Small machine shops that tend a lathe with a robot arm need to load short parts without an operator. The arm must carry a part to the chuck, let go of it and push it home against the stop. They need a three-jaw pneumatic parallel gripper with a centre pusher, ordered from a catalogue and fitted with their own fingers. Some will buy it without the pusher and run air or coolant through the centre. Others will add a dust cover later.

The arm's adapter has a 32 mm centring bore, three screw places on a 44 mm circle and a 3 mm pin. It is open behind for hoses and leads. Each finger takes two M4 screws 11 mm apart and a 2 mm key; the user's push pad takes an M3 screw. Air comes from two five-port valves through M5 fittings. The controller takes one 24 V signal from each motion.

The maker machines air cylinders. It cannot grind inside narrow undercuts, and one fitter builds each unit at a bench.

| Target | Value |
|---|---|
| Yearly volume | 1,000 |
| Grip per finger, 30 mm ahead of the gripper's face | 62 N from outside at 5 bar; 92 N from inside at 6 bar |
| Jaw travel, each | at least 4 mm under load |
| Push | 45 N at 5 bar, over 5 mm |
| Part carried | 0.9 kg |
| Duty | 60 cycles a minute |
| Repeatability | 0.01 mm either way |
| Lowest pressure | 1 bar gripping, 2 bar pushing |
| Clear centre passage, pusher removed | 6 mm |
| Envelope, everything extended, without fingers, fittings and leads | 80 mm diameter, 120 mm long |
| Mass | at most 600 g |
| Surroundings | -10 to 60 °C |
| Factory cost | at most 180 euros |

# The design

**Letting go before pushing**

The part is carried by friction. Three fingers at 62 N and a friction coefficient of 0.2 hold 3 x 62 x 0.2 = 37 N, against a weight of 0.9 x 9.81 = 8.8 N. That leaves 31 m/s² for the arm's acceleration, which must be asked of the buyer. The 37 N also rules out the cheapest pusher, a spring plunger between the jaws: its 45 N would press on the part all the way to the lathe and beat the 37 N that holds it. The pusher needs its own air cylinder and its own valve.

I put that cylinder behind the gripper and run its rod through the middle. Since some buyers want only the passage, the pusher is a separate module on three bolts, and everything on the gripper's centre line has to be hollow.

**Turning one push into three**

One annular piston drives all three jaws, so they stay centred. Rocking levers could turn its motion outward, but they add three levers, three pins and cross bores beside the jaw slides. A three-armed wedge cam does it in one piece. Each arm ends in a T-shaped rib that runs in a sloping T-slot in the jaw, so the cam both pushes and pulls.

The bore follows from the closing side, where a 16 mm stem takes up area. A 32 mm piston has π/4 x (32² - 16²) = 603 mm², or 302 N at 5 bar, and about 290 N after seal drag. A 25 mm bore with that stem would give 145 N, which at the chosen slope is 58 N per jaw before any friction. A 40 mm bore would cut into the mounting threads: on the 44 mm circle their inner edges lie 19.5 mm from the axis. So 32 mm it is.

The slope is 40° to the axis. A jaw moves 0.84 mm for each millimetre of piston, and the ideal closing force is 290 / 3 / 0.84 = 115 N. I estimate that 71 N reaches the fingertip at a friction of 0.12, a figure still to be tested. At 45° the ideal drops to 97 N, and the same losses would leave 60 N, which is short. At 30° the piston would need 7.7 mm of travel where 5.3 mm now does. With the same cam and jaw feet, the depth of engagement at the ends of travel would fall from 2.8 to 1.6 mm.

The brief asks for more force from inside than from outside. Forward therefore opens the jaws, because the rear of the piston loses only an 8 mm tube: 754 mm², or 452 N at 6 bar.

**Thirty millimetres of finger**

The finger load tilts the jaw. Roller guides would run more freely, but three pairs of them do not suit the cost aim. The jaws slide directly in T-slots: hardened C45 on hard anodised 6061. About 20 mm of each jaw's foot stays under the guide's lips at both ends of travel.

The lips are 4 mm thick, and 2.5 mm inside the end plate's recess. Gripping from outside at 6 bar, 86 N x 37 mm over a 13 mm couple gives 245 N on two inner lips. Bending there is 122 x 1.6 / (10 x 2.5² / 6) = 19 MPa. The opening thrust tries to lift the guide off the body; three M3 bolts share the 452 N.

Nobody here can grind inside the T-slots, so ribs and slots are milled to size before hardening. The ribs get 0.15 mm of play to allow for distortion. On jaws and cam, only the open slides and the stem are ground.

**Air around a hollow centre**

A stainless tube forms the passage and is also the bolt that draws piston and cam together. It screws M10 x 1 into the cam and clamps a 5 mm web of the piston. Tightening to 5 N m gives about 5 / (0.2 x 0.010) = 2,500 N. The weakest section this loads, under the gasket groove, is 8.4 mm outside and 6 mm inside, or 27 mm², so it sees 92 MPa. Air could escape along the thread and out past the nose, so one O-ring seals stem to piston and another tube to piston.

The stem runs in the body's front wall and the tube in the rear cap. The cap floats with 0.15 mm of play on its gasket and centres on the tube. A circlip holds it against π/4 x (33² - 8²) x 0.6 = 483 N. The bore steps from 32 to 33 to 35 mm, so the piston seal passes the rear port and the circlip groove without rubbing.

The pusher has a 12 mm piston: 113 mm² gives 57 N at 5 bar, less about 4 N of drag. A 10 mm piston would give 39 N. The rod runs in the tube's nose and is waisted to 5.4 mm behind it. A urethane bumper ends the forward stroke.

**What 1,000 a year pays for**

The body is sawn from a grooved aluminium extrusion. The undercut switch grooves then come with the bar, where milling them would cost a set-up per body. The other round pieces are turned from bar, with the diameters that must agree bored in one chucking. The end plate is laser cut and the bumper moulded.

Bought parts are seals, O-rings, circlips, screws, pins, a sealing ball, two rubber magnet rings, a label and two magnetic switches. The switches slide in from behind, and their leads run straight back across no moving joint. All four air ports are M5: two in the body's side, two in the pusher's rear face.

**Hooking in three jaws at once**

Pins and stem seal go into the body, then the guide is bolted on. With the jaw end up, the fitter holds the cam 8.7 mm above its place and slides each jaw in until it stops on a cam arm, 5 mm short. Pressing the cam down then draws all three jaws in together; lead-ins on ribs and slots find each other. The end plate goes on, then from behind come piston, tube, cap and circlip, followed by the pusher module and the switches. For service the rear seals come out the same way. The stem seal is last, since the cam must come out first.

**Against the brief**

- Grip from outside, 62 N: to be tested; estimated 71 N.
- Grip from inside, 92 N at 6 bar: to be tested. I expect about 100 N at a friction of 0.12, but about 89 N if it rises to 0.15, so grease matters. That would be a miss: the slides would need a slicker coating, or the cam a slope closer to the axis.
- Jaw travel: met at the jaw, 4.2 mm, which is the cam's 4.45 mm less wedge play and anodising. At the fingertip, tilt in the slides leaves about 4.1 mm, a thin margin to be tested.
- Push: met by calculation, about 52 N over 5 mm once the piston has left its seat, and 31 N until then. The stroke is 5.5 mm, because anodising takes a few hundredths of a millimetre and would leave a 5 mm stroke short by that much. The margin also means that the bumper takes up force only beyond 5 mm. The travel is still to be tested.
- Part carried: to be tested with the grip; at 62 N per finger, friction holds 37 N against 8.8 N.
- Duty and repeatability: to be tested. Repeatability relies on the load taking up play the same way each time.
- Lowest pressure: to be tested. Closing thrust at 1 bar is 60 N, or 46 N at the start while the piston's boss is seated, against 12 N of drag, or 24 N after standing; the pusher returns with 17 N at 2 bar, or 11 N at the start while its bumper is seated, against 4 to 8 N. At 1 bar friction holds only about 7 N, too little for 0.9 kg; the buyer must say what is carried then.
- Passage: met, 6 mm. Nothing yet seals an air or coolant supply to the moving tube; the plain flange below must.
- Envelope: met, 70.9 mm across open jaws and 107 mm long with the rod out, but without the check valve, which must fit into 13 mm beside the body.
- Mass: met without the check valve, 530 g; to be weighed with it, since only 70 g are left.
- Temperature: to be tested, for seals and switch signals.
- Cost: not costed. The extruded body, plain slides, circlips and unground undercuts serve it; the check valve adds to it. All of it must be priced before release.
- Volume: the processes suit 1,000 a year.
- Adapter: screws and pin met with the pusher on. Its boss is drawn at a full 32 mm before anodising and won't enter the bore; it must be turned 0.1 mm smaller, like the other spigots. Missed without the pusher, since the body then offers a 35 mm recess and no 32 mm boss, so those buyers need another adapter. Grippers sold that way must come with a plain flange that has the pusher's spigot, 32 mm boss, pin hole and switch grooves round an open centre, at the cost of one more turned piece.
- Fingers, pad and fittings: met. A groove round each jaw takes the dust cover.
- Signals: one 24 V switch for each motion; switching points to be tested.

Grip is lost when the air is lost, and a falling part could hurt someone. A double pilot-operated check valve at the body's ports must trap the air; it needs a hand release, and its holding time and its opening at 1 bar have to be tested.

Some other weak spots stay open. The main piston stops metal to metal; the impact must be worked out, and a bumper added if it is too hard. Fully open, the cam pushes each jaw over less than 1 mm of slope on average: 234 N on about 6 mm² is 40 MPa, and wear will show there first. An endurance run must show whether the cam needs a larger head. With the jaws open, the tube's nose stays only 0.2 mm behind the retracted rod's tip, so a wide push pad has just that clearance; a longer rod must widen it.

The model that follows has neither the check valve nor the plain flange. Next:

1. Choose and test the valve, measure the grip and settle the weak spots; no gripper is released before that.
2. Correct the pusher's boss, and measure the push and its travel; the pusher's release waits for this.
3. Draw and cost the flange; only sales without the pusher wait for it.

design.py (build123d, millimetres) builds the pieces and their assembly, and ends with product, the parts list, where each made piece names the folder of its shop programs. Its other words: bodies: what moves as one, the first standing still; joins: how the copies of a body hold; joints: a tree, each at 0 in the pose drawn; flexible: thin and springy; stops: copies that meet at the end of a range; couples: gears, screws, belts and cables; cables: drawn only; order: each copy with the way it comes from, and how far; show: about six seconds of the product at work; stands: false if it is held, hung or bolted down; mounted: what a wall, door or bench holds; part_of: the larger machine; yearly: how many are made in a year; spec: the ratings, loads, sizes and flows of such a product; drives: what moves each axis; tools: tool points with their payload. Part 1 of 2:

FILE: design.py
"""Three-jaw parallel air gripper, 32 mm bore, with a through hole and a 12 mm centre pusher.

Round pieces have their axis along z, which points to the jaw end. Jaws closed, pusher retracted.
"""

import math

from build123d import *


JAW_STROKE = 4  # of each jaw at least, under load
STROKE = 5.3  # of the piston: the jaws' stroke and the play of wedge and slides
PUSHER_STROKE = 5.5  # the push of 5 and a margin, some of which anodising takes up
JAW_ANGLE = 90  # the first of three, seen from the jaw end
RUN = 0.06  # play of a sliding fit, taken off the shaft
PILOT = 0.1  # play of a spigot, taken off the shaft; anodising takes up 0.05 of it
FLOAT = 0.15  # likewise for cap and rod holder, which float on their gaskets and centre on tube and rod
CHROME, STEM_CHROME = 0.01, 0.015  # hard chrome on the push rod and on the cam's stem
LEAD = 0.5  # lead-in chamfer
BREAK = 0.3  # small lead-in chamfer
EDGE = 0.2  # broken edge
PITCH = {2: 0.4, 2.5: 0.45, 3: 0.5, 4: 0.7, 5: 0.8, 10: 1}  # M10 is the fine thread
GLAND_W = {1: 1.3, 1.5: 2}  # groove width by O-ring cord
SQUEEZE = 0.2  # of the O-rings, which all stand still
PACKING_LIP, PACKING_PLAY = 0.2, 0.4  # sliding seals: how far a lip stands out before fitting; end play in the groove

# Bolts and pins
BOLT_CIRCLE = 44
MOUNT_ANGLE, MOUNT_HOLE, MOUNT_CBORE, MOUNT_CBORE_DEPTH = 30, 4.5, 8, 7  # for ISO 4762 M4 from the front
MOUNT_THREAD, MOUNT_THREAD_DEPTH, MOUNT_CORE, MOUNT_REAR_HOLE = 5, 10, 4.2, 5.5  # for M5 from the rear
TIE_ANGLE, TIE_BOLT, TIE_LENGTH, TIE_THREAD_DEPTH = 10, 3, 30, 7.5  # bolts from body to guide
TIE_CIRCLE, TIE_HOLE, TIE_CBORE, TIE_CBORE_DEPTH = 45, 3.4, 6, 15
REAR_BOLT, REAR_LENGTH, REAR_THREAD_DEPTH = 4, 10, 8  # bolts from pusher to body, in line with the jaws
REAR_HOLE, REAR_CBORE, REAR_CBORE_DEPTH = 4.5, 7.5, 4.4
PIN_D, PIN_LENGTH, PIN_SEAT = 3, 8, 5  # ISO 2338 pins
PIN_ANGLE, REAR_PIN_ANGLE = 290, 300  # they clock the guide and the pusher
PIN_PILOT, PIN_TIGHT, PIN_FREE, PIN_HOLE_DEPTH = 2.8, 2.98, 3.03, 4  # drilled, then reamed
TAP_RUNOUT = 3  # pitches of core hole under a blind thread

# Guide
GUIDE_D, GUIDE_L = 62, 15
BEVEL_W, BEVEL_H = 3, 1.2
GUIDE_BORE = 20
SPIGOT_D, SPIGOT_L, SPIGOT_GAP = 30, 2, 0.2
SLOT_W, TEE_W, TEE_TOP, TEE_FLOOR, SLOT_FLOOR = 8, 14, 4, 10, 10.4  # depths from the front face
POCKET_R, POCKET_FLOOR = 15, 12.7  # room for the cam's arms
RECESS_D = 33

# End plate
PLATE_GAP = 0.3  # to the recess, the jaws and the tube
PLATE_T = 1.5
SCREW_CIRCLE, SCREW_D, SCREW_HEAD, SCREW_SINK = 24, 2, 3.8, 4.4  # ISO 7046 M2
SCREW_L, SCREW_HOLE, SCREW_THREAD_DEPTH = 6, 2.4, 5.5

# Jaw
JAW_R, JAW_L, JAW_H = 21, 20, 9  # middle of the closed jaw from the axis; length; height over the guide
FOOT_W = 13
BLOCK_END = 30.7  # ahead of the dust cover's groove the outer end is flat
NOSE_R, NOSE_LEAD = 5, 1  # inner end of the foot, and the lead-in at its corners
FINGER_PITCH, FINGER_THREAD, FINGER_DEPTH, FINGER_SINK = 11, 4, 8, 5
KEY_W, KEY_DEPTH = 2, 2  # 2 H9 cross groove that locates a finger
BOOT_Z, BOOT_W, BOOT_DEPTH = 5, 1, 0.6  # groove for the optional dust cover

# Wedge: distances square to its slope, which meets the axis at the guide's front face
WEDGE_ANGLE = 50  # to the front face
LIP_T, HOOK_T, WEDGE_RELIEF = 2, 4, 0.6
WEB_W, WEB_SLOT, HOOK_W, HOOK_SLOT = 3.6, 4.4, 7.4, 8
HOOK_PLAY = 0.15  # off the rib; ribs and slots are milled to size, and this leaves room for the quench

# Cam
CAM_Z, HEAD_D, HEAD_T, ARM_ROOT = 7.2, 32, 5, 3.5  # CAM_Z: its front under the guide's face
HUB_D, STEM_D, CAM_BORE, CAM_THREAD_DEPTH = 17, 16, 7.7, 14.5

# Body
BODY_D, BODY_L = 54, 39
BORE, WALL = 32, 10  # cylinder, and its front wall
STEM_SEAL, STEM_SEAL_Z = (16, 20, 2.5), 4.8  # packings: bore, outside, width
BORE_END, BORE_LEAD = 25.5, 1.4  # the cylinder ends in a 20 degree lead-in, ahead of the rear port
CAP_D = 33  # the cap's seat, which the piston's seal passes without touching
RING_BORE = 35  # takes the circlip, clears the cap's gasket and centres the pusher
SEAL_LEAD = (0.4, 1.1)  # 20 degree lead-in for a seal: radial, axial
RING = dict(groove=37, t=1.5, lug=5.4, back=3.4, hole=2.5, gap=6.8)  # DIN 472 35 x 1.5
RING_PLAY = 0.3  # end play of cap and rod holder; the air holds them against their circlips
RING_GROOVE_PLAY = 0.2  # a circlip's groove is so much wider than the ring, and still H13 when anodised
PORT, PORT_DEPTH, PORT_SPOT, PORT_SPOT_DEPTH, PORT_HOLE = 5, 5, 10, 0.6, 1.5  # M5 air ports
PORT_INSET = 1  # of the front port from the wall, where the piston's rim never comes

# Switch grooves
GROOVE_ANGLES, GROOVE_R = (70, 110), 22.8
GROOVE_D = 4.3  # takes a 4 mm round switch
GROOVE_MOUTH, LIP_H, VEE_FOOT, VEE_ANGLE = 3.2, 2, 5.8, 45  # LIP_H: from the groove's centre to the vee's floor

# Piston
PISTON_D, PISTON_L, PISTON_BOSS, PISTON_BOSS_L = 31.85, 12.5, 21, 1.5
SOCKET_DEPTH, COLLAR_ROOM, COLLAR_L = 4.5, 18, 3
MAGNET, MAGNET_Z = (31.5, 22, 3.5), 2.5  # outside, bore, width
MAGNET_PLAY, MAGNET_SLIT = 0.2, 0.5
PISTON_SEAL, PISTON_SEAL_Z = (26, 32, 2), 7.2
STEM_GASKET, STEM_GASKET_Z = (16, 1), 1.5  # O-rings: bore and cord; in a groove of the socket

# Tube
NOSE_D, NOSE_OUT, PASSAGE = 7.5, 9, 6  # the passage is 6 H10
TUBE_THREAD, TUBE_THREAD_L, RELIEF_D, RELIEF_L = 10, 11, 8.5, 2
COLLAR_AF, COLLAR_D, COLLAR_T, TAIL_D, TAIL_L = 12, 13.5, 2.8, 8, 11
TUBE_GASKET, TUBE_GASKET_Z = (8, 1), 2  # from the shank's front

# Cap
CAP_L, CAP_BOSS_L, CAP_HUB, CAP_HUB_L = 6.7, 1, 14, 2
RIM_T = 1.5  # the rim of cap and rod holder, between shoulder and circlip
CAP_GASKET, CAP_GASKET_Z = (30, 1.5), 2
TAIL_SEAL, TAIL_SEAL_Z = (8, 11, 2), 1.5

# Pusher housing
FLANGE_L, BOSS_D, HOUSING_L = 8, 32, 33
REAR_SPIGOT_L = 2.7
BOSS_GROOVE_ANGLES, BOSS_GROOVE_R, BOSS_STEP_W = (72, 108), 12.8, 4.4
BOSS_MOUTH_Z = 10.5  # centre of the mouth's round end
PUSHER_BORE, PUSHER_BORE_Z = 12, 11.5  # the cylinder begins behind the cross hole
HOLDER_D, HOLDER_Z, HOLDER_L, SMALL_RING_BORE = 14, 2, 8.5, 16
SMALL_RING = dict(groove=16.8, t=1, lug=3.8, back=2, hole=1.7, gap=4.2)  # DIN 472 16 x 1
RETURN_R, RETURN_HOLE, CROSS_HOLE, CROSS_Z = 11, 2.5, 2, 10.2  # return air, below the axis, into the holder's seat
BALL_D, BALL_SEAT, BALL_SEAT_DEPTH = 2.5, 2.47, 2.4

# Pusher piston, rod holder, rod
SMALL_PISTON_D, SMALL_PISTON_L = 11.88, 9.5
SMALL_RECESS, SMALL_RECESS_L = 9.5, 0.5  # lets the air under the seated piston
SMALL_MAGNET, SMALL_MAGNET_Z = (11.5, 8, 3), 1.3
SMALL_SEAL, SMALL_SEAL_Z = (8, 12, 1.5), 5.9
HOLDER_BOSS, HOLDER_BOSS_L = 11, 1.9  # the return air passes round it
HOLDER_GASKET, HOLDER_GASKET_Z = (11, 1.5), 3.4
ROD_SEAL, ROD_SEAL_Z = (6, 9, 2), 3
ROD_OUT, TIP_D, TIP_L, TIP_AF, FLAT_L, TIP_THREAD = 14.5, 5.6, 5, 5, 3.5, 3
TIP_THREAD_DEPTH = 6
WAIST_D, WAIST_FROM, WAIST_TO, WAIST_RAMP = 5.4, 17, 73.4, 0.7  # from the tip; the rod bears in the tube's nose only
ROD_THREAD, ROD_END_L, NECK_D, NECK_L, ROD_GASKET = 4, 8.5, 3.1, 1.5, (3, 1)
ROD_PILOT_L = 1.5  # centres the piston on the rod
BUMPER_D, BUMPER_BORE, BUMPER_T = 8.5, 5.7, 1.5

# Switches, leads, label
SWITCH_D, SWITCH_L, SWITCH_RIB, SWITCH_TOP = 4, 22, 2.9, 1.8
SWITCH_Z, LAMP_Z, LAMP_SIZE = 19.5, 12, 2.2
SET_SCREW, SET_SCREW_L, SET_SCREW_TIP, SET_SCREW_Z = 2.5, 4, 1.9, 2.5
LEAD_D, LEAD_ENDS = 2.7, (119, 138)  # only the first stretch of each 0.5 m lead is drawn
LABEL_Z, LABEL_W, LABEL_FROM, LABEL_ARC, LABEL_T, LABEL_CORNER = 35, 16.5, -4.5, 55.5, 0.1, 0.8

# Sizes that follow; depths behind the guide's front face
JAW_ANGLES = [JAW_ANGLE + k * 120 for k in range(3)]
WEDGE_RATIO = 1 / math.tan(math.radians(WEDGE_ANGLE))  # jaw travel for each mm of the piston's
CAP_SEAT = WALL + STROKE + PISTON_L  # in the body
CAP_SHOULDER = CAP_SEAT + CAP_L - RIM_T - RING_PLAY  # in the body
PORT_DEPTHS = (WALL + PORT_INSET, CAP_SEAT)  # in the body: closes, opens
PISTON_Z = GUIDE_L + WALL + STROKE
CAP_Z = GUIDE_L + CAP_SEAT
REAR_Z = GUIDE_L + BODY_L
CAM_L = PISTON_Z + SOCKET_DEPTH - CAM_Z
SHANK_Z = NOSE_OUT + CAM_Z + CAM_L  # on the tube
COLLAR_Z = NOSE_OUT + CAP_Z - COLLAR_L  # on the tube
TUBE_L = COLLAR_Z + COLLAR_T + TAIL_L
PUSHER_FRONT = HOLDER_Z + HOLDER_L  # in the housing
HOLDER_SHOULDER = HOLDER_Z + RIM_T + RING_PLAY  # in the housing
PUSHER_FLOOR = PUSHER_FRONT + PUSHER_STROKE + BUMPER_T + SMALL_PISTON_L  # in the housing
SMALL_PISTON_Z = REAR_Z + PUSHER_FLOOR - SMALL_PISTON_L
ROD_L = ROD_OUT + SMALL_PISTON_Z  # tip to shoulder
ROD_D = PASSAGE - RUN - 2 * CHROME  # as ground
STEM_GROUND = STEM_D - RUN - 2 * STEM_CHROME
RIB_UNDER, RIB_OVER = LIP_T + HOOK_PLAY / 2, LIP_T + HOOK_T - HOOK_PLAY / 2  # from the wedge's slope
PLATE_D, PLATE_HOLE = RECESS_D - 2 * PLATE_GAP, NOSE_D + 2 * PLATE_GAP
JAW_W = SLOT_W - RUN
BLOCK_R = JAW_R - JAW_L / 2
FOOT_TOP, FOOT_BOTTOM = TEE_TOP + RUN / 2, TEE_FLOOR - RUN / 2
SWITCH_LIFT = math.sqrt(GROOVE_D**2 - GROOVE_MOUTH**2) / 2 - math.sqrt(SWITCH_D**2 - GROOVE_MOUTH**2) / 2  # jacked against the lips
SET_SCREW_TOP = SET_SCREW_L - math.sqrt(GROOVE_D**2 - SET_SCREW_TIP**2) / 2  # from the groove's centre

UP = (Align.CENTER, Align.CENTER, Align.MIN)
DOWN = (Align.CENTER, Align.CENTER, Align.MAX)


def polar(r, angle):
    return r * math.cos(math.radians(angle)), r * math.sin(math.radians(angle))


def three(circle, first):
    """Three evenly spaced places on a circle."""
    return [polar(circle / 2, first + k * 120) for k in range(3)]


def core_depth(d, depth):
    """How deep the core hole of a blind thread goes at its full diameter."""
    return depth + TAP_RUNOUT * PITCH[d]


def point(d):
    """Length of a 140 degree drill point."""
    return d / 2 * math.tan(math.radians(20))


def half_section(*outline):
    """The half section of a turned piece from its corners, as (diameter, z)."""
    with BuildSketch(Plane.XZ) as section:
        with BuildLine():
            Polyline([(d / 2, z) for d, z in outline], close=True)
        make_face()
    return section.sketch


def drilled(d, depth):
    """A blind hole, down from the current places, with the drill's point."""
    Cylinder(d / 2, depth, align=DOWN, mode=Mode.SUBTRACT)
    with Locations((0, 0, -depth)):
        Cone(0, d / 2, point(d), align=DOWN, mode=Mode.SUBTRACT)


def countersunk(d):
    """A 90 degree countersink, d across, at the current places."""
    Cone(0, d / 2, d / 2, align=DOWN, mode=Mode.SUBTRACT)


def tapped(d, depth):
    """A blind thread, down from the current places, on its core hole."""
    Cylinder(d / 2, depth, align=DOWN, mode=Mode.SUBTRACT)
    drilled(d - PITCH[d], core_depth(d, depth))
    countersunk(d + 2 * EDGE)


def pin_hole(d, depth):
    """A reamed blind hole, down from the current places, on its pilot hole."""
    Cylinder(d / 2, depth, align=DOWN, mode=Mode.SUBTRACT)
    drilled(PIN_PILOT, depth + LEAD)
    countersunk(PIN_D + 2 * BREAK)


def gland(sealed, ring, z, inside=False):
    """An O-ring's groove as (root diameter, front, width); sealed is the diameter that the ring bears on."""
    room = ring[1] * (1 - SQUEEZE)
    return round(sealed + (2 * room if inside else -2 * room), 1), z, GLAND_W[ring[1]]


def packing_gland(packing, z, inside=False):
    """A packing's groove as (root diameter, front, width)."""
    bore, outside, width = packing
    return outside if inside else bore, z, width + PACKING_PLAY


def inner_groove(d, z, width):
    with Locations((0, 0, -z)):
        Cylinder(d / 2, width, align=DOWN, mode=Mode.SUBTRACT)


def outer_groove(d, z, width):
    revolve(half_section((d, -z), (GUIDE_D, -z), (GUIDE_D, -z - width), (d, -z - width)), Axis.Z, mode=Mode.SUBTRACT)


STEM_GLAND = packing_gland(STEM_SEAL, STEM_SEAL_Z, inside=True)
RING_GROOVE = (RING["groove"], CAP_SEAT + CAP_L - RING_GROOVE_PLAY, RING["t"] + RING_GROOVE_PLAY)
MAGNET_GROOVE = (MAGNET[1], MAGNET_Z, MAGNET[2] + MAGNET_PLAY)
PISTON_GLAND = packing_gland(PISTON_SEAL, PISTON_SEAL_Z)
SOCKET_GLAND = gland(STEM_D - RUN, STEM_GASKET, STEM_GASKET_Z, inside=True)
TUBE_GLAND = gland(TUBE_THREAD, TUBE_GASKET, SHANK_Z + TUBE_GASKET_Z)
CAP_GLAND = gland(CAP_D, CAP_GASKET, CAP_GASKET_Z)
TAIL_GLAND = packing_gland(TAIL_SEAL, TAIL_SEAL_Z, inside=True)
SMALL_RING_GROOVE = (SMALL_RING["groove"], HOLDER_Z - SMALL_RING["t"], SMALL_RING["t"] + RING_GROOVE_PLAY)
SMALL_MAGNET_GROOVE = (SMALL_MAGNET[1], SMALL_MAGNET_Z, SMALL_MAGNET[2] + MAGNET_PLAY)
SMALL_GLAND = packing_gland(SMALL_SEAL, SMALL_SEAL_Z)
HOLDER_GLAND = gland(HOLDER_D, HOLDER_GASKET, HOLDER_GASKET_Z)
ROD_GLAND = packing_gland(ROD_SEAL, ROD_SEAL_Z, inside=True)
NECK_SEAT, NECK_SEAT_L = NECK_D + 2 * ROD_GASKET[1] * (1 - SQUEEZE), ROD_PILOT_L + NECK_L
ROD_SHANK = [(ROD_D, -TIP_L - LEAD), (ROD_D, -WAIST_FROM), (WAIST_D, -WAIST_FROM - WAIST_RAMP), (WAIST_D, WAIST_RAMP - WAIST_TO), (ROD_D, -WAIST_TO), (ROD_D, -ROD_L)]


def switch_grooves():
    """Sections of the two round switch grooves, each with its mouth and vee."""
    flare = LIP_H * math.tan(math.radians(VEE_ANGLE))
    with BuildSketch() as grooves:
        with Locations(*[Location(polar(GROOVE_R, a), a) for a in GROOVE_ANGLES]):
            Circle(GROOVE_D / 2)
            Rectangle(LIP_H, GROOVE_MOUTH, align=(Align.MIN, Align.CENTER))
            Polygon((LIP_H, -VEE_FOOT / 2), (2 * LIP_H, -VEE_FOOT / 2 - flare), (3 * LIP_H, 0), (2 * LIP_H, VEE_FOOT / 2 + flare), (LIP_H, VEE_FOOT / 2), align=None)
    return grooves.sketch


def wedge_plane(x, z):
    """The wedge's slope through (x, 0, z): its own x runs outward and back, its z outward and forward."""
    c, s = polar(1, WEDGE_ANGLE)
    return Plane(origin=(x, 0, z), x_dir=(c, 0, -s), z_dir=(s, 0, c))


def slot_flank():
    """One flank of a jaw's slot, from the axis out through the lead-in at its mouth."""
    mouth = math.sqrt(GUIDE_D**2 - SLOT_W**2) / 2
    return [(0, SLOT_W / 2), (mouth - LEAD, SLOT_W / 2), (mouth + 2 * LEAD, SLOT_W / 2 + 3 * LEAD)]


def make_guide():
    """Origin: the front face."""
    spigot, end = SPIGOT_D - PILOT, GUIDE_L + SPIGOT_L
    with BuildPart() as guide:
        revolve(half_section(
            (GUIDE_BORE + 2 * LEAD, -PLATE_T), (RECESS_D, -PLATE_T), (RECESS_D, 0), (GUIDE_D - 2 * BEVEL_W, 0), (GUIDE_D, -BEVEL_H),
            (GUIDE_D, LEAD - GUIDE_L), (GUIDE_D - 2 * LEAD, -GUIDE_L), (spigot, -GUIDE_L), (spigot, BREAK - end), (spigot - 2 * BREAK, -end),
            (GUIDE_BORE, -end), (GUIDE_BORE, -PLATE_T - LEAD)), Axis.Z)
        with PolarLocations(0, 3, JAW_ANGLE):  # T-slots
            Box(GUIDE_D, SLOT_W, SLOT_FLOOR, align=(Align.MIN, Align.CENTER, Align.MAX), mode=Mode.SUBTRACT)
            with Locations((0, 0, -TEE_TOP)):
                Box(GUIDE_D, TEE_W, TEE_FLOOR - TEE_TOP, align=(Align.MIN, Align.CENTER, Align.MAX), mode=Mode.SUBTRACT)
        roofs = guide.edges().filter_by(GeomType.LINE).filter_by_position(Axis.Z, -TEE_TOP, -TEE_TOP)
        chamfer(roofs.sort_by(SortBy.LENGTH)[:6], BREAK)  # the lips clear the corner that grinding leaves on the jaw
        with BuildSketch():  # lead-ins at the slots' mouths
            with PolarLocations(0, 3, JAW_ANGLE):
                Polygon(*[(x, -y) for x, y in slot_flank()], *reversed(slot_flank()), align=None)
        extrude(amount=-SLOT_FLOOR, mode=Mode.SUBTRACT)
        with BuildSketch():  # pockets for the cam's arms
            with PolarLocations(POCKET_R / 2, 3, JAW_ANGLE):
                SlotCenterToCenter(POCKET_R, SLOT_W)
        extrude(amount=-POCKET_FLOOR, mode=Mode.SUBTRACT)
        with Locations(*three(BOLT_CIRCLE, MOUNT_ANGLE)):
            CounterBoreHole(MOUNT_HOLE / 2, MOUNT_CBORE / 2, MOUNT_CBORE_DEPTH, GUIDE_L)
            countersunk(MOUNT_CBORE + 2 * EDGE)
        with Locations(Pos(0, 0, -PLATE_T)), Locations(*three(SCREW_CIRCLE, MOUNT_ANGLE)):
            tapped(SCREW_D, SCREW_THREAD_DEPTH)
        with Locations(*[Location((*p, -GUIDE_L), (180, 0, 0)) for p in three(TIE_CIRCLE, TIE_ANGLE)]):
            tapped(TIE_BOLT, TIE_THREAD_DEPTH)
        with Locations(Location((*polar(BOLT_CIRCLE / 2, PIN_ANGLE), -GUIDE_L), (180, 0, 0))):
            pin_hole(PIN_FREE, PIN_HOLE_DEPTH)
    return guide.part


def body_profile():
    """The extruded section."""
    with BuildSketch() as profile:
        Circle(BODY_D / 2)
        add(switch_grooves(), mode=Mode.SUBTRACT)
    return profile.sketch


def make_body():
    """Origin: the front face."""
    recess = SPIGOT_L + SPIGOT_GAP
    radial, axial = SEAL_LEAD
    with BuildPart() as body:
        extrude(body_profile(), amount=BODY_L, dir=(0, 0, -1))
        revolve(half_section(
            (0, 0), (SPIGOT_D + 2 * BREAK, 0), (SPIGOT_D, -BREAK), (SPIGOT_D, -recess), (STEM_D + 2 * LEAD, -recess), (STEM_D, -recess - LEAD),
            (STEM_D, -WALL), (BORE, -WALL), (BORE, -BORE_END), (CAP_D, -BORE_END - BORE_LEAD), (CAP_D, axial - CAP_SHOULDER),
            (CAP_D + 2 * radial, -CAP_SHOULDER), (RING_BORE, -CAP_SHOULDER), (RING_BORE, BREAK - BODY_L), (RING_BORE + 2 * BREAK, -BODY_L),
            (0, -BODY_L)), Axis.Z, mode=Mode.SUBTRACT)
        inner_groove(*STEM_GLAND)
        inner_groove(*RING_GROOVE)
        with Locations(*[Location((*p, -BODY_L), (180, 0, 0)) for p in three(BOLT_CIRCLE, MOUNT_ANGLE)]):
            CounterBoreHole(MOUNT_CORE / 2, MOUNT_THREAD / 2, MOUNT_THREAD_DEPTH, BODY_L)
            countersunk(MOUNT_THREAD + 2 * EDGE)
        with Locations(*[Location((*p, -BODY_L), (180, 0, 0)) for p in three(TIE_CIRCLE, TIE_ANGLE)]):
            CounterBoreHole(TIE_HOLE / 2, TIE_CBORE / 2, TIE_CBORE_DEPTH, BODY_L)
        with Locations(*[Location((*p, -BODY_L), (180, 0, 0)) for p in three(BOLT_CIRCLE, JAW_ANGLE)]):
            tapped(REAR_BOLT, REAR_THREAD_DEPTH)
        with Locations(Location(polar(BOLT_CIRCLE / 2, PIN_ANGLE)), Location((*polar(BOLT_CIRCLE / 2, REAR_PIN_ANGLE), -BODY_L), (180, 0, 0))):
            pin_hole(PIN_TIGHT, PIN_SEAT)
        with Locations(*[Location((PORT_SPOT_DEPTH - BODY_D / 2, 0, -z), (0, -90, 0)) for z in PORT_DEPTHS]):  # air ports
            Cylinder(PORT_SPOT / 2, PORT_SPOT_DEPTH, align=UP, mode=Mode.SUBTRACT)
            tapped(PORT, PORT_DEPTH)
            Cylinder(PORT_HOLE / 2, (BODY_D - BORE) / 2, align=DOWN, mode=Mode.SUBTRACT)
    return body.part


def jaw_outline(inner, width, lead=0, outer=GUIDE_D):
    """A jaw seen from the front, between two radii, with a lead-in at its inner corners; closed, its end is flush with the guide."""
    with BuildSketch() as outline:
        with Locations((inner - JAW_R, 0)):
            Rectangle(outer - inner, width, align=(Align.MIN, Align.CENTER))
        if lead:
            chamfer(outline.vertices().group_by(Axis.X)[0], lead)
        with Locations((-JAW_R, 0)):
            Circle(GUIDE_D / 2, mode=Mode.INTERSECT)
    return outline.sketch


def boot_outline():
    """The root of the dust cover's groove."""
    return jaw_outline(BLOCK_R + BOOT_DEPTH, JAW_W - 2 * BOOT_DEPTH, outer=BLOCK_END - BOOT_DEPTH)


def make_jaw():
    """Origin: the middle of the raised block, level with the guide's face; x points outward."""
    with BuildPart() as jaw:
        extrude(Pos(0, 0, -FOOT_BOTTOM) * jaw_outline(NOSE_R, FOOT_W, NOSE_LEAD), amount=FOOT_BOTTOM - FOOT_TOP)
        chamfer(jaw.edges().group_by(Axis.Z)[-1].sort_by(Axis.X)[0], LEAD)  # leads the foot in under the guide's lips
        with Locations((NOSE_R + LEAD - JAW_R, 0, -FOOT_TOP)):  # leads the cam's web in between the jaw's lips
            countersunk(WEB_SLOT + 2 * LEAD)
        extrude(Pos(0, 0, -FOOT_TOP) * jaw_outline(BLOCK_R, JAW_W, BREAK), amount=FOOT_TOP + BOOT_Z)
        extrude(Pos(0, 0, BOOT_Z) * boot_outline(), amount=BOOT_W)
        extrude(Pos(0, 0, BOOT_Z + BOOT_W) * jaw_outline(BLOCK_R, JAW_W, BREAK, BLOCK_END), amount=JAW_H - BOOT_Z - BOOT_W)
        chamfer(jaw.edges().group_by(Axis.Z)[-1], EDGE)
        with Locations((0, 0, JAW_H)):
            Box(KEY_W, FOOT_W, KEY_DEPTH, align=DOWN, mode=Mode.SUBTRACT)
            with GridLocations(FINGER_PITCH, 0, 2, 1):
                tapped(FINGER_THREAD, FINGER_DEPTH)
                countersunk(FINGER_SINK)
        with Locations(wedge_plane(-JAW_R, 0)):  # sloping end with its T-slot
            Box(2 * HEAD_D, 2 * FOOT_W, TEE_FLOOR, align=DOWN, mode=Mode.SUBTRACT)
            Box(2 * HEAD_D, WEB_SLOT, LIP_T, align=UP, mode=Mode.SUBTRACT)
            with Locations((0, 0, LIP_T)):
                Box(2 * HEAD_D, HOOK_SLOT, HOOK_T, align=UP, mode=Mode.SUBTRACT)
    return jaw.part


def cam_head():
    """The outline of the three arms; the first points along x."""
    with BuildSketch() as head:
        Circle(HUB_D / 2)
        with PolarLocations(0, 3):
            Rectangle(HEAD_D, HOOK_W, align=(Align.MIN, Align.CENTER))
        fillet([v for v in head.vertices() if math.hypot(v.X, v.Y) < STEM_D], ARM_ROOT)
        Circle(HEAD_D / 2, mode=Mode.INTERSECT)
    return head.sketch


def make_cam():
    """Origin: the front face."""
    radial, axial = SEAL_LEAD
    with BuildPart() as cam:
        revolve(half_section((0, 0), (STEM_GROUND, 0), (STEM_GROUND, axial - CAM_L), (STEM_GROUND - 2 * radial, -CAM_L), (0, -CAM_L)), Axis.Z)
        extrude(cam_head(), amount=HEAD_T, dir=(0, 0, -1))
        with PolarLocations(0, 3), Locations(wedge_plane(0, CAM_Z)):
            with Locations((0, 0, RIB_OVER)):  # outer ramp
                Box(2 * HEAD_D, 2 * HOOK_W, HEAD_T, align=UP, mode=Mode.SUBTRACT)
            with Locations(*[(0, side * (WEB_W + STEM_D) / 2, -WEDGE_RELIEF) for side in (-1, 1)]):  # grooves under the ribs
                Box(2 * HEAD_D, STEM_D, WEDGE_RELIEF + RIB_UNDER, align=UP, mode=Mode.SUBTRACT)
        rear = cam.edges().filter_by_position(Axis.Z, -HEAD_T, -HEAD_T)
        chamfer([edge for edge in rear if math.hypot(edge.center().X, edge.center().Y) > HEAD_D / 2 - HOOK_T / 2], LEAD)  # lead-ins round the ribs' ends
        Hole(CAM_BORE / 2, CAM_L)
        with Locations(Location((0, 0, -CAM_L), (180, 0, 0))):
            tapped(TUBE_THREAD, CAM_THREAD_DEPTH)
    return cam.part


def make_piston():
    """Origin: the front face."""
    front, rear, web = PISTON_BOSS_L, PISTON_L - PISTON_BOSS_L, PISTON_L - COLLAR_L
    with BuildPart() as piston:
        revolve(half_section(
            (STEM_D + 2 * BREAK, 0), (PISTON_BOSS, 0), (PISTON_BOSS, -front), (PISTON_D - 2 * BREAK, -front), (PISTON_D, -front - BREAK),
            (PISTON_D, BREAK - rear), (PISTON_D - 2 * BREAK, -rear), (PISTON_BOSS, -rear), (PISTON_BOSS, -PISTON_L),
            (COLLAR_ROOM, -PISTON_L), (COLLAR_ROOM, -web), (TUBE_THREAD + 2 * BREAK, -web), (TUBE_THREAD, BREAK - web),
            (TUBE_THREAD, -SOCKET_DEPTH), (STEM_D, -SOCKET_DEPTH), (STEM_D, -BREAK)), Axis.Z)
        inner_groove(*SOCKET_GLAND)
        outer_groove(*MAGNET_GROOVE)
        outer_groove(*PISTON_GLAND)
    return piston.part


def make_tube():
    """Origin: the nose's end. It is also the bolt that draws piston and cam together."""
    shank, tail = TUBE_THREAD - RUN, TAIL_D - RUN
    start, relief = SHANK_Z - RELIEF_L - TUBE_THREAD_L, SHANK_Z - RELIEF_L
    run_in = (TUBE_THREAD - RELIEF_D) / 2
    radial, axial = SEAL_LEAD
    with BuildPart() as tube:
        revolve(half_section(
            (PASSAGE, 0), (NOSE_D - 2 * EDGE, 0), (NOSE_D, -EDGE), (NOSE_D, -start), (RELIEF_D, -start), (TUBE_THREAD, -start - run_in),
            (TUBE_THREAD, -relief), (RELIEF_D, -relief), (RELIEF_D, -SHANK_Z), (shank, -SHANK_Z), (shank, -COLLAR_Z),
            (COLLAR_D, -COLLAR_Z), (COLLAR_D, -COLLAR_Z - COLLAR_T), (tail, -COLLAR_Z - COLLAR_T), (tail, axial - TUBE_L), (tail - 2 * radial, -TUBE_L),
            (PASSAGE + 2 * BREAK, -TUBE_L), (PASSAGE, BREAK - TUBE_L)), Axis.Z)
        outer_groove(*TUBE_GLAND)
        with BuildSketch(Plane.XY.offset(-COLLAR_Z)):  # hexagon for a socket
            Circle(COLLAR_D)
            RegularPolygon(COLLAR_AF / 2, 6, major_radius=False, mode=Mode.SUBTRACT)
        extrude(amount=-COLLAR_T, mode=Mode.SUBTRACT)
    return tube.part


def make_cap():
    """Origin: the front face."""
    d, rim, step, end = CAP_D - FLOAT, RING_BORE - FLOAT, CAP_L - RIM_T, CAP_L + CAP_HUB_L
    with BuildPart() as cap:
        revolve(half_section(
            (TAIL_D + 2 * BREAK, 0), (PISTON_BOSS, 0), (PISTON_BOSS, -CAP_BOSS_L), (d - 2 * BREAK, -CAP_BOSS_L), (d, -CAP_BOSS_L - BREAK),
            (d, -step), (rim - 2 * EDGE, -step), (rim, -step - EDGE), (rim, -CAP_L), (CAP_HUB, -CAP_L), (CAP_HUB, -end),
            (TAIL_D, -end), (TAIL_D, -BREAK)), Axis.Z)
        outer_groove(*CAP_GLAND)
        inner_groove(*TAIL_GLAND)
    return cap.part


def plate_outline():
    with BuildSketch() as outline:
        Circle(PLATE_D / 2)
        with PolarLocations(JAW_R, 3, JAW_ANGLE):
            Rectangle(JAW_L + 2 * PLATE_GAP, SLOT_W + 2 * PLATE_GAP, mode=Mode.SUBTRACT)
    return outline.sketch


def make_end_plate():
    """Origin: the rear face."""
    with BuildPart() as plate:
        extrude(plate_outline(), amount=PLATE_T)
        with Locations((0, 0, PLATE_T)):
            Hole(PLATE_HOLE / 2)
            with Locations(*three(SCREW_CIRCLE, MOUNT_ANGLE)):
                CounterSinkHole(SCREW_HOLE / 2, SCREW_SINK / 2, counter_sink_angle=90)
    return plate.part


def make_pusher_housing():
    """Origin: the face that lies on the body."""
    spigot = RING_BORE - PILOT
    radial, axial = SEAL_LEAD
    rear = Location((0, 0, -HOUSING_L), (180, 0, 0))
    with BuildPart() as housing:
        revolve(half_section(
            (SMALL_RING_BORE + 2 * BREAK, REAR_SPIGOT_L), (spigot - 2 * BREAK, REAR_SPIGOT_L), (spigot, REAR_SPIGOT_L - BREAK), (spigot, 0), (BODY_D, 0),
            (BODY_D, BREAK - FLANGE_L), (BODY_D - 2 * BREAK, -FLANGE_L), (BOSS_D, -FLANGE_L), (BOSS_D, LEAD - HOUSING_L), (BOSS_D - 2 * LEAD, -HOUSING_L),
            (0, -HOUSING_L), (0, -PUSHER_FLOOR), (PUSHER_BORE, -PUSHER_FLOOR), (PUSHER_BORE, -PUSHER_BORE_Z - axial),
            (PUSHER_BORE + 2 * radial, -PUSHER_BORE_Z), (HOLDER_D, -PUSHER_BORE_Z), (HOLDER_D, -HOLDER_SHOULDER - axial),
            (HOLDER_D + 2 * radial, -HOLDER_SHOULDER), (SMALL_RING_BORE, -HOLDER_SHOULDER), (SMALL_RING_BORE, REAR_SPIGOT_L - BREAK)), Axis.Z)
        inner_groove(*SMALL_RING_GROOVE)
        extrude(switch_grooves(), amount=FLANGE_L, dir=(0, 0, -1), mode=Mode.SUBTRACT)
        for angle in BOSS_GROOVE_ANGLES:
            with Locations(Location((*polar(BOSS_GROOVE_R, angle), -HOUSING_L), (180, 0, 0))):
                drilled(GROOVE_D, HOUSING_L - FLANGE_L)
            side = Plane(origin=(*polar(BOSS_GROOVE_R, angle), -BOSS_MOUTH_Z), x_dir=(0, 0, -1), z_dir=(*polar(1, angle), 0))
            for width, floor in ((GROOVE_MOUTH, 0), (BOSS_STEP_W, LIP_H)):
                with BuildSketch(side.offset(floor)):
                    with Locations((HOUSING_L / 2, 0)):
                        SlotCenterToCenter(HOUSING_L, width)
                extrude(amount=2 * LIP_H, mode=Mode.SUBTRACT)
        with Locations(*three(BOLT_CIRCLE, MOUNT_ANGLE)):
            Hole(MOUNT_REAR_HOLE / 2, FLANGE_L)
        with Locations(*[Location((*p, -FLANGE_L), (180, 0, 0)) for p in three(BOLT_CIRCLE, JAW_ANGLE)]):
            CounterBoreHole(REAR_HOLE / 2, REAR_CBORE / 2, REAR_CBORE_DEPTH, FLANGE_L)
        with Locations(polar(BOLT_CIRCLE / 2, REAR_PIN_ANGLE)):  # slip fit; its rear end takes the 3 mm pin of the robot's adapter
            CounterSinkHole(PIN_FREE / 2, PIN_D / 2 + BREAK, FLANGE_L, 90)
        with Locations(rear):  # port that extends the rod
            CounterSinkHole(PORT / 2, PORT / 2 + EDGE, HOUSING_L - PUSHER_FLOOR, 90)
        with Locations(Pos(0, -RETURN_R) * rear):  # port that retracts it
            tapped(PORT, PORT_DEPTH)
            drilled(RETURN_HOLE, HOUSING_L - CROSS_Z + CROSS_HOLE / 2)
        with Locations(Location((0, -BOSS_D / 2, -CROSS_Z), (90, 0, 0))):
            Cylinder(CROSS_HOLE / 2, BOSS_D / 2, align=DOWN, mode=Mode.SUBTRACT)
            Cylinder(BALL_SEAT / 2, BALL_SEAT_DEPTH, align=DOWN, mode=Mode.SUBTRACT)
    return housing.part


def make_pusher_piston():
    """Origin: the front face."""
    d, end = SMALL_PISTON_D, SMALL_PISTON_L
    with BuildPart() as piston:
        revolve(half_section(
            (NECK_SEAT + 2 * EDGE, 0), (d - 2 * BREAK, 0), (d, -BREAK), (d, BREAK - end), (d - 2 * BREAK, -end),
            (SMALL_RECESS, -end), (SMALL_RECESS, SMALL_RECESS_L - end), (ROD_THREAD, SMALL_RECESS_L - end),
            (ROD_THREAD, -NECK_SEAT_L), (NECK_SEAT, -NECK_SEAT_L), (NECK_SEAT, -EDGE)), Axis.Z)
        outer_groove(*SMALL_MAGNET_GROOVE)
        outer_groove(*SMALL_GLAND)
    return piston.part


def make_rod_holder():
    """Origin: the front face."""
    d, rim, rear = HOLDER_D - FLOAT, SMALL_RING_BORE - FLOAT, HOLDER_L - HOLDER_BOSS_L
    with BuildPart() as holder:
        revolve(half_section(
            (PASSAGE, 0), (rim, 0), (rim, EDGE - RIM_T), (rim - 2 * EDGE, -RIM_T), (d, -RIM_T), (d, BREAK - rear), (d - 2 * BREAK, -rear),
            (HOLDER_BOSS, -rear), (HOLDER_BOSS, -HOLDER_L), (PASSAGE + 2 * BREAK, -HOLDER_L), (PASSAGE, BREAK - HOLDER_L)), Axis.Z)
        outer_groove(*HOLDER_GLAND)
        inner_groove(*ROD_GLAND)
    return holder.part


def make_push_rod():
    """Origin: the tip."""
    pilot, neck, stud, end = NECK_SEAT - RUN, ROD_L + ROD_PILOT_L, ROD_L + NECK_SEAT_L, ROD_L + ROD_END_L
    with BuildPart() as rod:
        revolve(half_section(
            (0, 0), (TIP_D - 2 * EDGE, 0), (TIP_D, -EDGE), (TIP_D, -TIP_L), *ROD_SHANK, (pilot, -ROD_L), (pilot, -neck),
            (NECK_D, -neck), (NECK_D, -stud), (ROD_THREAD, -stud), (ROD_THREAD, LEAD - end), (ROD_THREAD - 2 * LEAD, -end), (0, -end)), Axis.Z)
        with GridLocations(0, TIP_AF + TIP_D, 1, 2):  # spanner flats
            Box(TIP_D, TIP_D, FLAT_L, align=DOWN, mode=Mode.SUBTRACT)
        tapped(TIP_THREAD, TIP_THREAD_DEPTH)
    return rod.part


def make_bumper():
    with BuildPart() as bumper:
        Cylinder(BUMPER_D / 2, BUMPER_T, align=UP)
        Hole(BUMPER_BORE / 2)
    return bumper.part


def make_magnet(d, bore, t):
    """Slit, so that it opens over its piston."""
    with BuildPart() as magnet:
        Cylinder(d / 2, t, align=UP)
        Hole(bore / 2)
        Box(MAGNET_SLIT, d, t, align=(Align.CENTER, Align.MAX, Align.MIN), mode=Mode.SUBTRACT)
    return magnet.part


def make_o_ring(bore, cord):
    with BuildPart() as ring:
        Torus((bore + cord) / 2, cord / 2)
    return ring.part


def make_rod_packing(bore, outside, t):
    """A pneumatic U-cup before fitting: the heel lies on z = 0, and two thin lips open toward the air at +z."""
    mid, wall, lip = (bore + outside) / 2, outside - bore, 2 * PACKING_LIP
    flank = [(0.45 * wall, 0), (0.45 * wall, 0.4 * t), (0.5 * wall + lip, 0.85 * t), (0.3 * wall + lip, t), (0.1 * wall, 0.5 * t)]
    with BuildPart() as packing:
        revolve(half_section(*[(mid + d, z) for d, z in flank], *[(mid - d, z) for d, z in reversed(flank)]), Axis.Z)
    return packing.part


def make_piston_packing(bore, outside, t):
    """A double-acting pneumatic packing before fitting: two beads on a thin waist, which gives way lightly; middle plane at z = 0."""
    wall, bead = (outside - bore) / 2 + 2 * PACKING_LIP, 0.4 * t
    with BuildPart() as packing:
        with BuildSketch(Plane.XZ):
            with Locations(((bore + outside) / 4, 0)):
                Rectangle(wall - 2 * bead, t / 4)
                with GridLocations(wall - 2 * bead, 0, 2, 1):
                    Ellipse(bead, t / 2)
        revolve(axis=Axis.Z)
    return packing.part


def make_circlip(groove, t, lug, back, hole, gap):
    """DIN 472, sprung into its groove."""
    outer = groove / 2
    reach, across = outer - lug + hole, gap / 2 + hole
    turn = math.asin(across / reach)
    with BuildPart() as ring:
        with BuildSketch() as flat:
            Circle(outer + back)
            with Locations((0, -0.2 * back)):
                Circle(outer - 0.8 * back, mode=Mode.SUBTRACT)
            with Locations(Location((0, 0, 0), (0, 0, math.degrees(turn)))), Locations((-gap / 4, -outer)):
                Rectangle(2 * hole + gap / 2, 2 * lug)
            mirror(about=Plane.YZ)
            Circle(outer, mode=Mode.INTERSECT)
            Rectangle(gap, 2 * outer, align=(Align.CENTER, Align.MAX), mode=Mode.SUBTRACT)
            fillet(flat.vertices(), 0.2 * back)
            with Locations(*[(side * across, -reach * math.cos(turn)) for side in (-1, 1)]):
                Circle(hole / 2, mode=Mode.SUBTRACT)  # for the pliers
        extrude(amount=t)
    return ring.part


def make_cap_screw(d, length, head, key):
    """ISO 4762."""
    with BuildPart() as screw:
        Cylinder(head / 2, d, align=UP)
        Cylinder(d / 2, length, align=DOWN)
        chamfer(screw.edges().sort_by(Axis.Z)[-1], 0.1 * d)
        chamfer(screw.edges().sort_by(Axis.Z)[0], 0.12 * d)
        with BuildSketch(Plane.XY.offset(d)):
            RegularPolygon(key / 2, 6, major_radius=False)
        extrude(amount=-0.55 * d, mode=Mode.SUBTRACT)
    return screw.part


def make_plate_screw():
    """ISO 7046 with a size 0 cross recess; origin: the top of the head."""
    rim, neck = (SCREW_SINK - SCREW_HEAD) / 2, (SCREW_SINK - SCREW_D) / 2
    with BuildPart() as screw:
        revolve(half_section(
            (0, 0), (SCREW_HEAD, 0), (SCREW_HEAD, -rim), (SCREW_D, -neck), (SCREW_D, EDGE - SCREW_L), (SCREW_D - 2 * EDGE, -SCREW_L), (0, -SCREW_L)), Axis.Z)
        for plane in (Plane.XZ, Plane.YZ):
            with BuildSketch(plane):
                Polygon((-1.1, 0), (-0.3, -1.1), (0.3, -1.1), (1.1, 0), align=None)
            extrude(amount=0.25, both=True, mode=Mode.SUBTRACT)
    return screw.part


def make_set_screw():
    """ISO 4026."""
    with BuildPart() as screw:
        Cylinder(SET_SCREW / 2, SET_SCREW_L, align=DOWN)
        chamfer(screw.edges().sort_by(Axis.Z)[0], (SET_SCREW - SET_SCREW_TIP) / 2)
        with BuildSketch():
            RegularPolygon(0.65, 6, major_radius=False)
        extrude(amount=-1.5, mode=Mode.SUBTRACT)
    return screw.part


def make_pin():
    """ISO 2338."""
    with BuildPart() as pin:
        Cylinder(PIN_D / 2, PIN_LENGTH, align=UP)
        chamfer(pin.edges().filter_by(GeomType.CIRCLE), BREAK)
    return pin.part


def make_ball():
    with BuildPart() as ball:
        Sphere(BALL_D / 2)
    return ball.part


def make_switch():
    """Origin: the front end; x points out of the groove."""
    with BuildPart() as switch:
        with BuildSketch():
            Circle(SWITCH_D / 2)
            Rectangle(SWITCH_TOP, SWITCH_RIB, align=(Align.MIN, Align.CENTER))
            with Locations((SWITCH_TOP, 0)):
                Rectangle(SWITCH_D, SWITCH_D, align=(Align.MIN, Align.CENTER), mode=Mode.SUBTRACT)
        extrude(amount=-SWITCH_L)
        with Locations(Location((SWITCH_TOP, 0, -SET_SCREW_Z), (0, 90, 0))):
            Hole(SET_SCREW / 2)
        with Locations(Location((SWITCH_TOP, 0, -LAMP_Z), (0, 90, 0))):  # lamp window
            Box(LAMP_SIZE, LAMP_SIZE, EDGE, align=DOWN, mode=Mode.SUBTRACT)
    return switch.part


def make_label():
    with BuildPart() as label:
        revolve(half_section((BODY_D, 0), (BODY_D + 2 * LABEL_T, 0), (BODY_D + 2 * LABEL_T, -LABEL_W), (BODY_D, -LABEL_W)), Axis.Z, LABEL_ARC)
        fillet(label.edges().sort_by(SortBy.LENGTH)[:4], LABEL_CORNER)
    return label.part


HOME = Location((0, 0, GUIDE_D / 2), (90, 0, 0))
FORWARD, BACK = [0, -1, 0], [0, 1, 0]
OVER = Rot(180, 0, 0)


def at(depth, r=0, angle=0):
    """A place behind the guide's front face, turned to an angle and r out from the axis."""
    return HOME * Rot(0, 0, angle) * Pos(r, 0, -depth)


def spot(depth, r=0, angle=0):
    return [round(v, 3) for v in at(depth, r, angle).position]


def outward(angle, length=1):
    x, z = polar(length, angle)
    return [round(x, 4), 0, round(z, 4)]


def middle(groove):
    return groove[1] + groove[2] / 2


def rear_wall(groove):
    return groove[1] + groove[2]

SWITCHES = [(SWITCH_Z, GROOVE_R, GROOVE_ANGLES[0]), (REAR_Z + BOSS_MOUTH_Z, BOSS_GROOVE_R, BOSS_GROOVE_ANGLES[0])]
BALL_R = BOSS_D / 2 - BALL_SEAT_DEPTH + math.sqrt(BALL_D**2 - CROSS_HOLE**2) / 2

if __name__ == "__main__":
    jaw, pin, switch, set_screw, plate_screw = make_jaw(), make_pin(), make_switch(), make_set_screw(), make_plate_screw()
    tie_bolt, rear_bolt = make_cap_screw(TIE_BOLT, TIE_LENGTH, 5.5, 2.5), make_cap_screw(REAR_BOLT, REAR_LENGTH, 7, 3)
    assembly = Compound(children=[
        at(GUIDE_L) * make_body(),  # Body-1
        at(0) * make_guide(),  # Guide-1
        *[at(0, JAW_R, a) * jaw for a in JAW_ANGLES],  # Jaw
        at(CAM_Z, 0, JAW_ANGLE) * make_cam(),  # Cam-1
        at(PISTON_Z) * make_piston(),  # Piston-1
        at(-NOSE_OUT) * make_tube(),  # Tube-1
        at(CAP_Z) * make_cap(),  # Cap-1
        at(PLATE_T) * make_end_plate(),  # End plate-1
        at(REAR_Z) * make_pusher_housing(),  # Pusher housing-1
        at(SMALL_PISTON_Z) * make_pusher_piston(),  # Pusher piston-1
        at(REAR_Z + HOLDER_Z) * make_rod_holder(),  # Rod holder-1
        at(-ROD_OUT) * make_push_rod(),  # Push rod-1
        at(SMALL_PISTON_Z) * make_bumper(),  # Bumper-1
        at(PISTON_Z + MAGNET_Z + MAGNET[2]) * make_magnet(*MAGNET),  # Magnet-1
        at(SMALL_PISTON_Z + SMALL_MAGNET_Z + SMALL_MAGNET[2]) * make_magnet(*SMALL_MAGNET),  # Pusher magnet-1
        at(GUIDE_L + STEM_SEAL_Z) * OVER * make_rod_packing(*STEM_SEAL),  # Stem seal-1
        at(PISTON_Z + middle(PISTON_GLAND)) * make_piston_packing(*PISTON_SEAL),  # Piston seal-1
        at(CAP_Z + rear_wall(TAIL_GLAND)) * make_rod_packing(*TAIL_SEAL),  # Tube seal-1
        at(PISTON_Z + middle(SOCKET_GLAND)) * make_o_ring(*STEM_GASKET),  # Stem gasket-1
        at(middle(TUBE_GLAND) - NOSE_OUT) * make_o_ring(*TUBE_GASKET),  # Tube gasket-1
        at(CAP_Z + middle(CAP_GLAND)) * make_o_ring(*CAP_GASKET),  # Cap gasket-1
        at(SMALL_PISTON_Z + middle(SMALL_GLAND)) * make_piston_packing(*SMALL_SEAL),  # Pusher seal-1
        at(REAR_Z + HOLDER_Z + ROD_SEAL_Z) * OVER * make_rod_packing(*ROD_SEAL),  # Rod seal-1
        at(REAR_Z + HOLDER_Z + middle(HOLDER_GLAND)) * make_o_ring(*HOLDER_GASKET),  # Holder gasket-1
        at(SMALL_PISTON_Z + ROD_PILOT_L + NECK_L / 2) * make_o_ring(*ROD_GASKET),  # Rod gasket-1
        at(CAP_Z + CAP_L + RING["t"]) * make_circlip(**RING),  # Cap circlip-1
        at(REAR_Z + HOLDER_Z) * make_circlip(**SMALL_RING),  # Holder circlip-1
        *[at(0, SCREW_CIRCLE / 2, MOUNT_ANGLE + k * 120) * plate_screw for k in range(3)],  # Plate screw
        *[at(REAR_Z - TIE_CBORE_DEPTH, TIE_CIRCLE / 2, TIE_ANGLE + k * 120) * OVER * tie_bolt for k in range(3)],  # Guide bolt
        *[at(REAR_Z + FLANGE_L - REAR_CBORE_DEPTH, BOLT_CIRCLE / 2, a) * OVER * rear_bolt for a in JAW_ANGLES],  # Pusher bolt
        at(GUIDE_L + PIN_SEAT, BOLT_CIRCLE / 2, PIN_ANGLE) * pin,  # Pin-1
        at(REAR_Z - PIN_SEAT, BOLT_CIRCLE / 2, REAR_PIN_ANGLE) * OVER * pin,  # Pin-2
        at(REAR_Z + CROSS_Z, BALL_R, 270) * make_ball(),  # Ball-1
        *[at(z, r + SWITCH_LIFT, a) * switch for z, r, a in SWITCHES],  # Switch
        *[at(z + SET_SCREW_Z, r + SET_SCREW_TOP, a) * Rot(0, 90, 0) * set_screw for z, r, a in SWITCHES],  # Set screw
        at(LABEL_Z, 0, LABEL_FROM) * make_label(),  # Label-1
    ])


def made(folder, material, finish, **more):
    return {"folder": folder, "material": material, "finish": finish, **more}


def o_ring(size):
    return {"bought": f"ORING {size[0]}x{size[1]}", "material": "rubber NBR"}


def packing(kind, size):
    return {"bought": f"low-friction pneumatic {kind} {size[0]} x {size[1]} x {size[2]}, nitrile, 10 bar", "material": "rubber NBR", "finish": "black rubber"}


def thread(male, d, start, end):
    return {"male": male, "d": d, "pitch": PITCH[d], "from": start, "to": end}


def put(*copies, way, travel, **more):
    return {"put": list(copies), "from": way, "travel": travel, **more}


def copies(name, count):
    return [f"{name}-{k + 1}" for k in range(count)]


def thrust(bar):
    """Newtons with which the gripper's piston closes the jaws."""
    return round(math.pi / 4 * (BORE**2 - STEM_D**2) * bar / 10 - SEAL_DRAG)


GRIP, PEAK_GRIP = 62, 92  # newtons on each finger: from outside at 5 bar, from inside at 6 bar
GRIP_POINT = 30  # where they are rated, ahead of the guide
PUSH, PEAK_PUSH = 45, 54  # newtons at 5 and 6 bar
SEAL_DRAG = 12  # newtons, of the gripper's three greased packings, 0.07 for each mm of lip; twice that after standing
CATCH_LIFT = CAM_Z + HEAD_T - TEE_TOP + LEAD  # so far ahead of its place, the cam's ribs clear the jaws' feet
ANODISED = "aluminium"  # hard anodised, undyed
BLACKENED = "#6a605a blackened steel"

product = {
    "name": "Three-jaw air gripper with centre pusher",
    "yearly": 1000,
    "pieces": {
        "Body": made("body", "aluminium 6063-T6", ANODISED),
        "Guide": made("guide", "aluminium 6061-T6", ANODISED),
        "Jaw": made("jaw", "steel C45", BLACKENED),
        "Cam": made("cam", "steel C45", BLACKENED, threads=[thread(False, TUBE_THREAD, [0, 0, -CAM_L], [0, 0, CAM_THREAD_DEPTH - CAM_L])]),
        "Piston": made("piston", "aluminium 6061-T6", ANODISED),
        "Tube": made("tube", "stainless steel 303", "polished stainless steel", threads=[thread(True, TUBE_THREAD, [0, 0, RELIEF_L + TUBE_THREAD_L - SHANK_Z], [0, 0, RELIEF_L - SHANK_Z])]),
        "Cap": made("cap", "aluminium 6061-T6", ANODISED),
        "End plate": made("end_plate", "stainless steel 304", "stainless steel"),
        "Pusher housing": made("pusher_housing", "aluminium 6061-T6", ANODISED),
        "Pusher piston": made("pusher_piston", "aluminium 6061-T6", ANODISED, threads=[thread(False, ROD_THREAD, [0, 0, -NECK_SEAT_L], [0, 0, SMALL_RECESS_L - SMALL_PISTON_L])]),
        "Rod holder": made("rod_holder", "aluminium 6061-T6", ANODISED),
        "Push rod": made("push_rod", "stainless steel 303", "chrome", threads=[thread(True, ROD_THREAD, [0, 0, -ROD_L - NECK_SEAT_L], [0, 0, -ROD_L - ROD_END_L])]),
        "Bumper": made("bumper", "TPU", "amber rubber"),
        "Magnet": {"bought": "slit rubber magnet ring 31.5 x 22 x 3.5, ferrite, Br 0.24 T, magnetised along", "material": "rubber NBR",
                   "finish": "dark brown rubber", "grams": 5.1},
        "Pusher magnet": {"bought": "slit rubber magnet ring 11.5 x 8 x 3, rare-earth NdFeB, Br 0.55 T, magnetised along", "material": "rubber NBR",
                          "finish": "dark grey rubber", "grams": 0.9},
        "Stem seal": packing("U-cup rod seal", STEM_SEAL),
        "Piston seal": packing("double-acting piston seal", PISTON_SEAL),
        "Tube seal": packing("U-cup rod seal", TAIL_SEAL),
        "Stem gasket": o_ring(STEM_GASKET),
        "Tube gasket": o_ring(TUBE_GASKET),
        "Cap gasket": o_ring(CAP_GASKET),
        "Pusher seal": packing("double-acting piston seal", SMALL_SEAL),
        "Rod seal": packing("U-cup rod seal", ROD_SEAL),
        "Holder gasket": o_ring(HOLDER_GASKET),
        "Rod gasket": o_ring(ROD_GASKET),
        "Cap circlip": {"bought": "bore circlip DIN 472 35 x 1.5, groove 37 x 1.6", "material": "spring steel", "finish": "nickel", "grams": 3.3, "flexible": True},
        "Holder circlip": {"bought": "bore circlip DIN 472 16 x 1, groove 16.8 x 1.1", "material": "spring steel", "finish": "nickel", "grams": 0.61, "flexible": True},
        "Plate screw": {"bought": "countersunk cross-recess screw ISO 7046 M2 x 6", "material": "steel", "finish": "zinc steel", "grams": 0.17,
                        "threads": [thread(True, SCREW_D, [0, 0, (SCREW_D - SCREW_SINK) / 2], [0, 0, -SCREW_L])]},
        "Guide bolt": {"bought": f"ISO4762 M{TIE_BOLT}x{TIE_LENGTH}", "finish": "zinc steel"},
        "Pusher bolt": {"bought": f"ISO4762 M{REAR_BOLT}x{REAR_LENGTH}", "finish": "zinc steel"},
        "Pin": {"bought": f"ISO2338 {PIN_D}x{PIN_LENGTH}", "material": "stainless steel 303"},
        "Ball": {"bought": f"BALL {BALL_D}", "material": "stainless steel 420"},
        "Switch": {"bought": "solid-state magnetic cylinder sensor for a 4 mm round groove, 3-wire NPN, 24 V DC 40 mA, on at 2.8 mT, with lamp and lead",
                   "material": "PBT-GF30", "finish": "#dfe2e6 plastic", "grams": 0.5,
                   "threads": [thread(False, SET_SCREW, [SWITCH_TOP, 0, -SET_SCREW_Z], [-SWITCH_D / 2, 0, -SET_SCREW_Z])]},
        "Set screw": {"bought": f"ISO4026 M{SET_SCREW}x{SET_SCREW_L}"},
        "Label": {"bought": "self-adhesive polyester label 26 x 16.5, blank", "material": "PET", "finish": "white plastic", "grams": 0.06},
    },
    "bodies": {
        "frame": ["Body-1"],
        "piston": ["Cam-1", "Piston-1", "Tube-1", "Magnet-1", "Piston seal-1", "Stem gasket-1", "Tube gasket-1"],
        **{f"jaw {k}": [f"Jaw-{k}"] for k in (1, 2, 3)},
        "pusher": ["Push rod-1", "Pusher piston-1", "Bumper-1", "Pusher magnet-1", "Pusher seal-1", "Rod gasket-1"],
    },
    "joins": [["Pin-1", "Body-1", "press"], ["Pin-2", "Body-1", "press"], ["Ball-1", "Pusher housing-1", "press"],
              ["Bumper-1", "Push rod-1", "press"], ["Label-1", "Body-1", "glue"],
              ["Cap circlip-1", "Body-1", "snap"], ["Holder circlip-1", "Pusher housing-1", "snap"]],
    "joints": [
        {"name": "grip", "type": "slide", "on": "frame", "moves": "piston", "at": spot(PISTON_Z), "axis": FORWARD, "range": [0, STROKE]},
        *[{"name": f"jaw {k + 1}", "type": "slide", "on": "frame", "moves": f"jaw {k + 1}", "at": spot((TEE_TOP + TEE_FLOOR) / 2, JAW_R, a),
           "axis": outward(a), "range": [0, STROKE * WEDGE_RATIO]} for k, a in enumerate(JAW_ANGLES)],
        {"name": "push", "type": "slide", "on": "frame", "moves": "pusher", "at": spot(SMALL_PISTON_Z), "axis": FORWARD, "range": [0, PUSHER_STROKE]},
    ],
    "couples": [{"follows": f"jaw {k}", "drive": "grip", "ratio": WEDGE_RATIO, "between": [f"Jaw-{k}", "Cam-1"]} for k in (1, 2, 3)],
    "stops": [
        {"joint": "grip", "at": 0, "between": ["Piston-1", "Cap-1"]},
        {"joint": "grip", "at": STROKE, "between": ["Piston-1", "Body-1"]},
        {"joint": "push", "at": 0, "between": ["Pusher piston-1", "Pusher housing-1"]},
        {"joint": "push", "at": PUSHER_STROKE, "between": ["Bumper-1", "Rod holder-1"]},
    ],
    "drives": [  # rated at 5 bar, peak at 6 bar, both less seal drag; the gripper's figure is for closing, its weaker way
        {"joint": "grip", "by": ["Body-1", "Piston-1"], "rated": thrust(5), "peak": thrust(6), "speed": 50},
        {"joint": "push", "by": ["Pusher housing-1", "Pusher piston-1"], "rated": PUSH, "peak": PEAK_PUSH, "speed": 50},
    ],
    "tools": [{"on": "Jaw-1", "at": spot(-GRIP_POINT, JAW_R, JAW_ANGLE), "payload_kg": 0.9}],
    # Supply: 24 V DC from the host's controller, 10 mA for each switch and 40 mA at most from its output.
    # Switch-1 senses the gripper's piston, Switch-2 the pusher's; each lead has three cores (plus, 0 V, signal) to one input.
    # Air: 1 to 6 bar from one five-port valve to the body's two ports, 2 to 6 bar from a second to the two in the boss.
    # The valves and the stop circuit that vents them belong to the host.
    "cables": [{"d": LEAD_D, "finish": "#c9cad2 plastic",
                "through": [["frame", spot(z + SWITCH_L, r + SWITCH_LIFT, a), BACK], ["frame", spot(end, r + SWITCH_LIFT, a), BACK]]}
               for (z, r, a), end in zip(SWITCHES, LEAD_ENDS)],
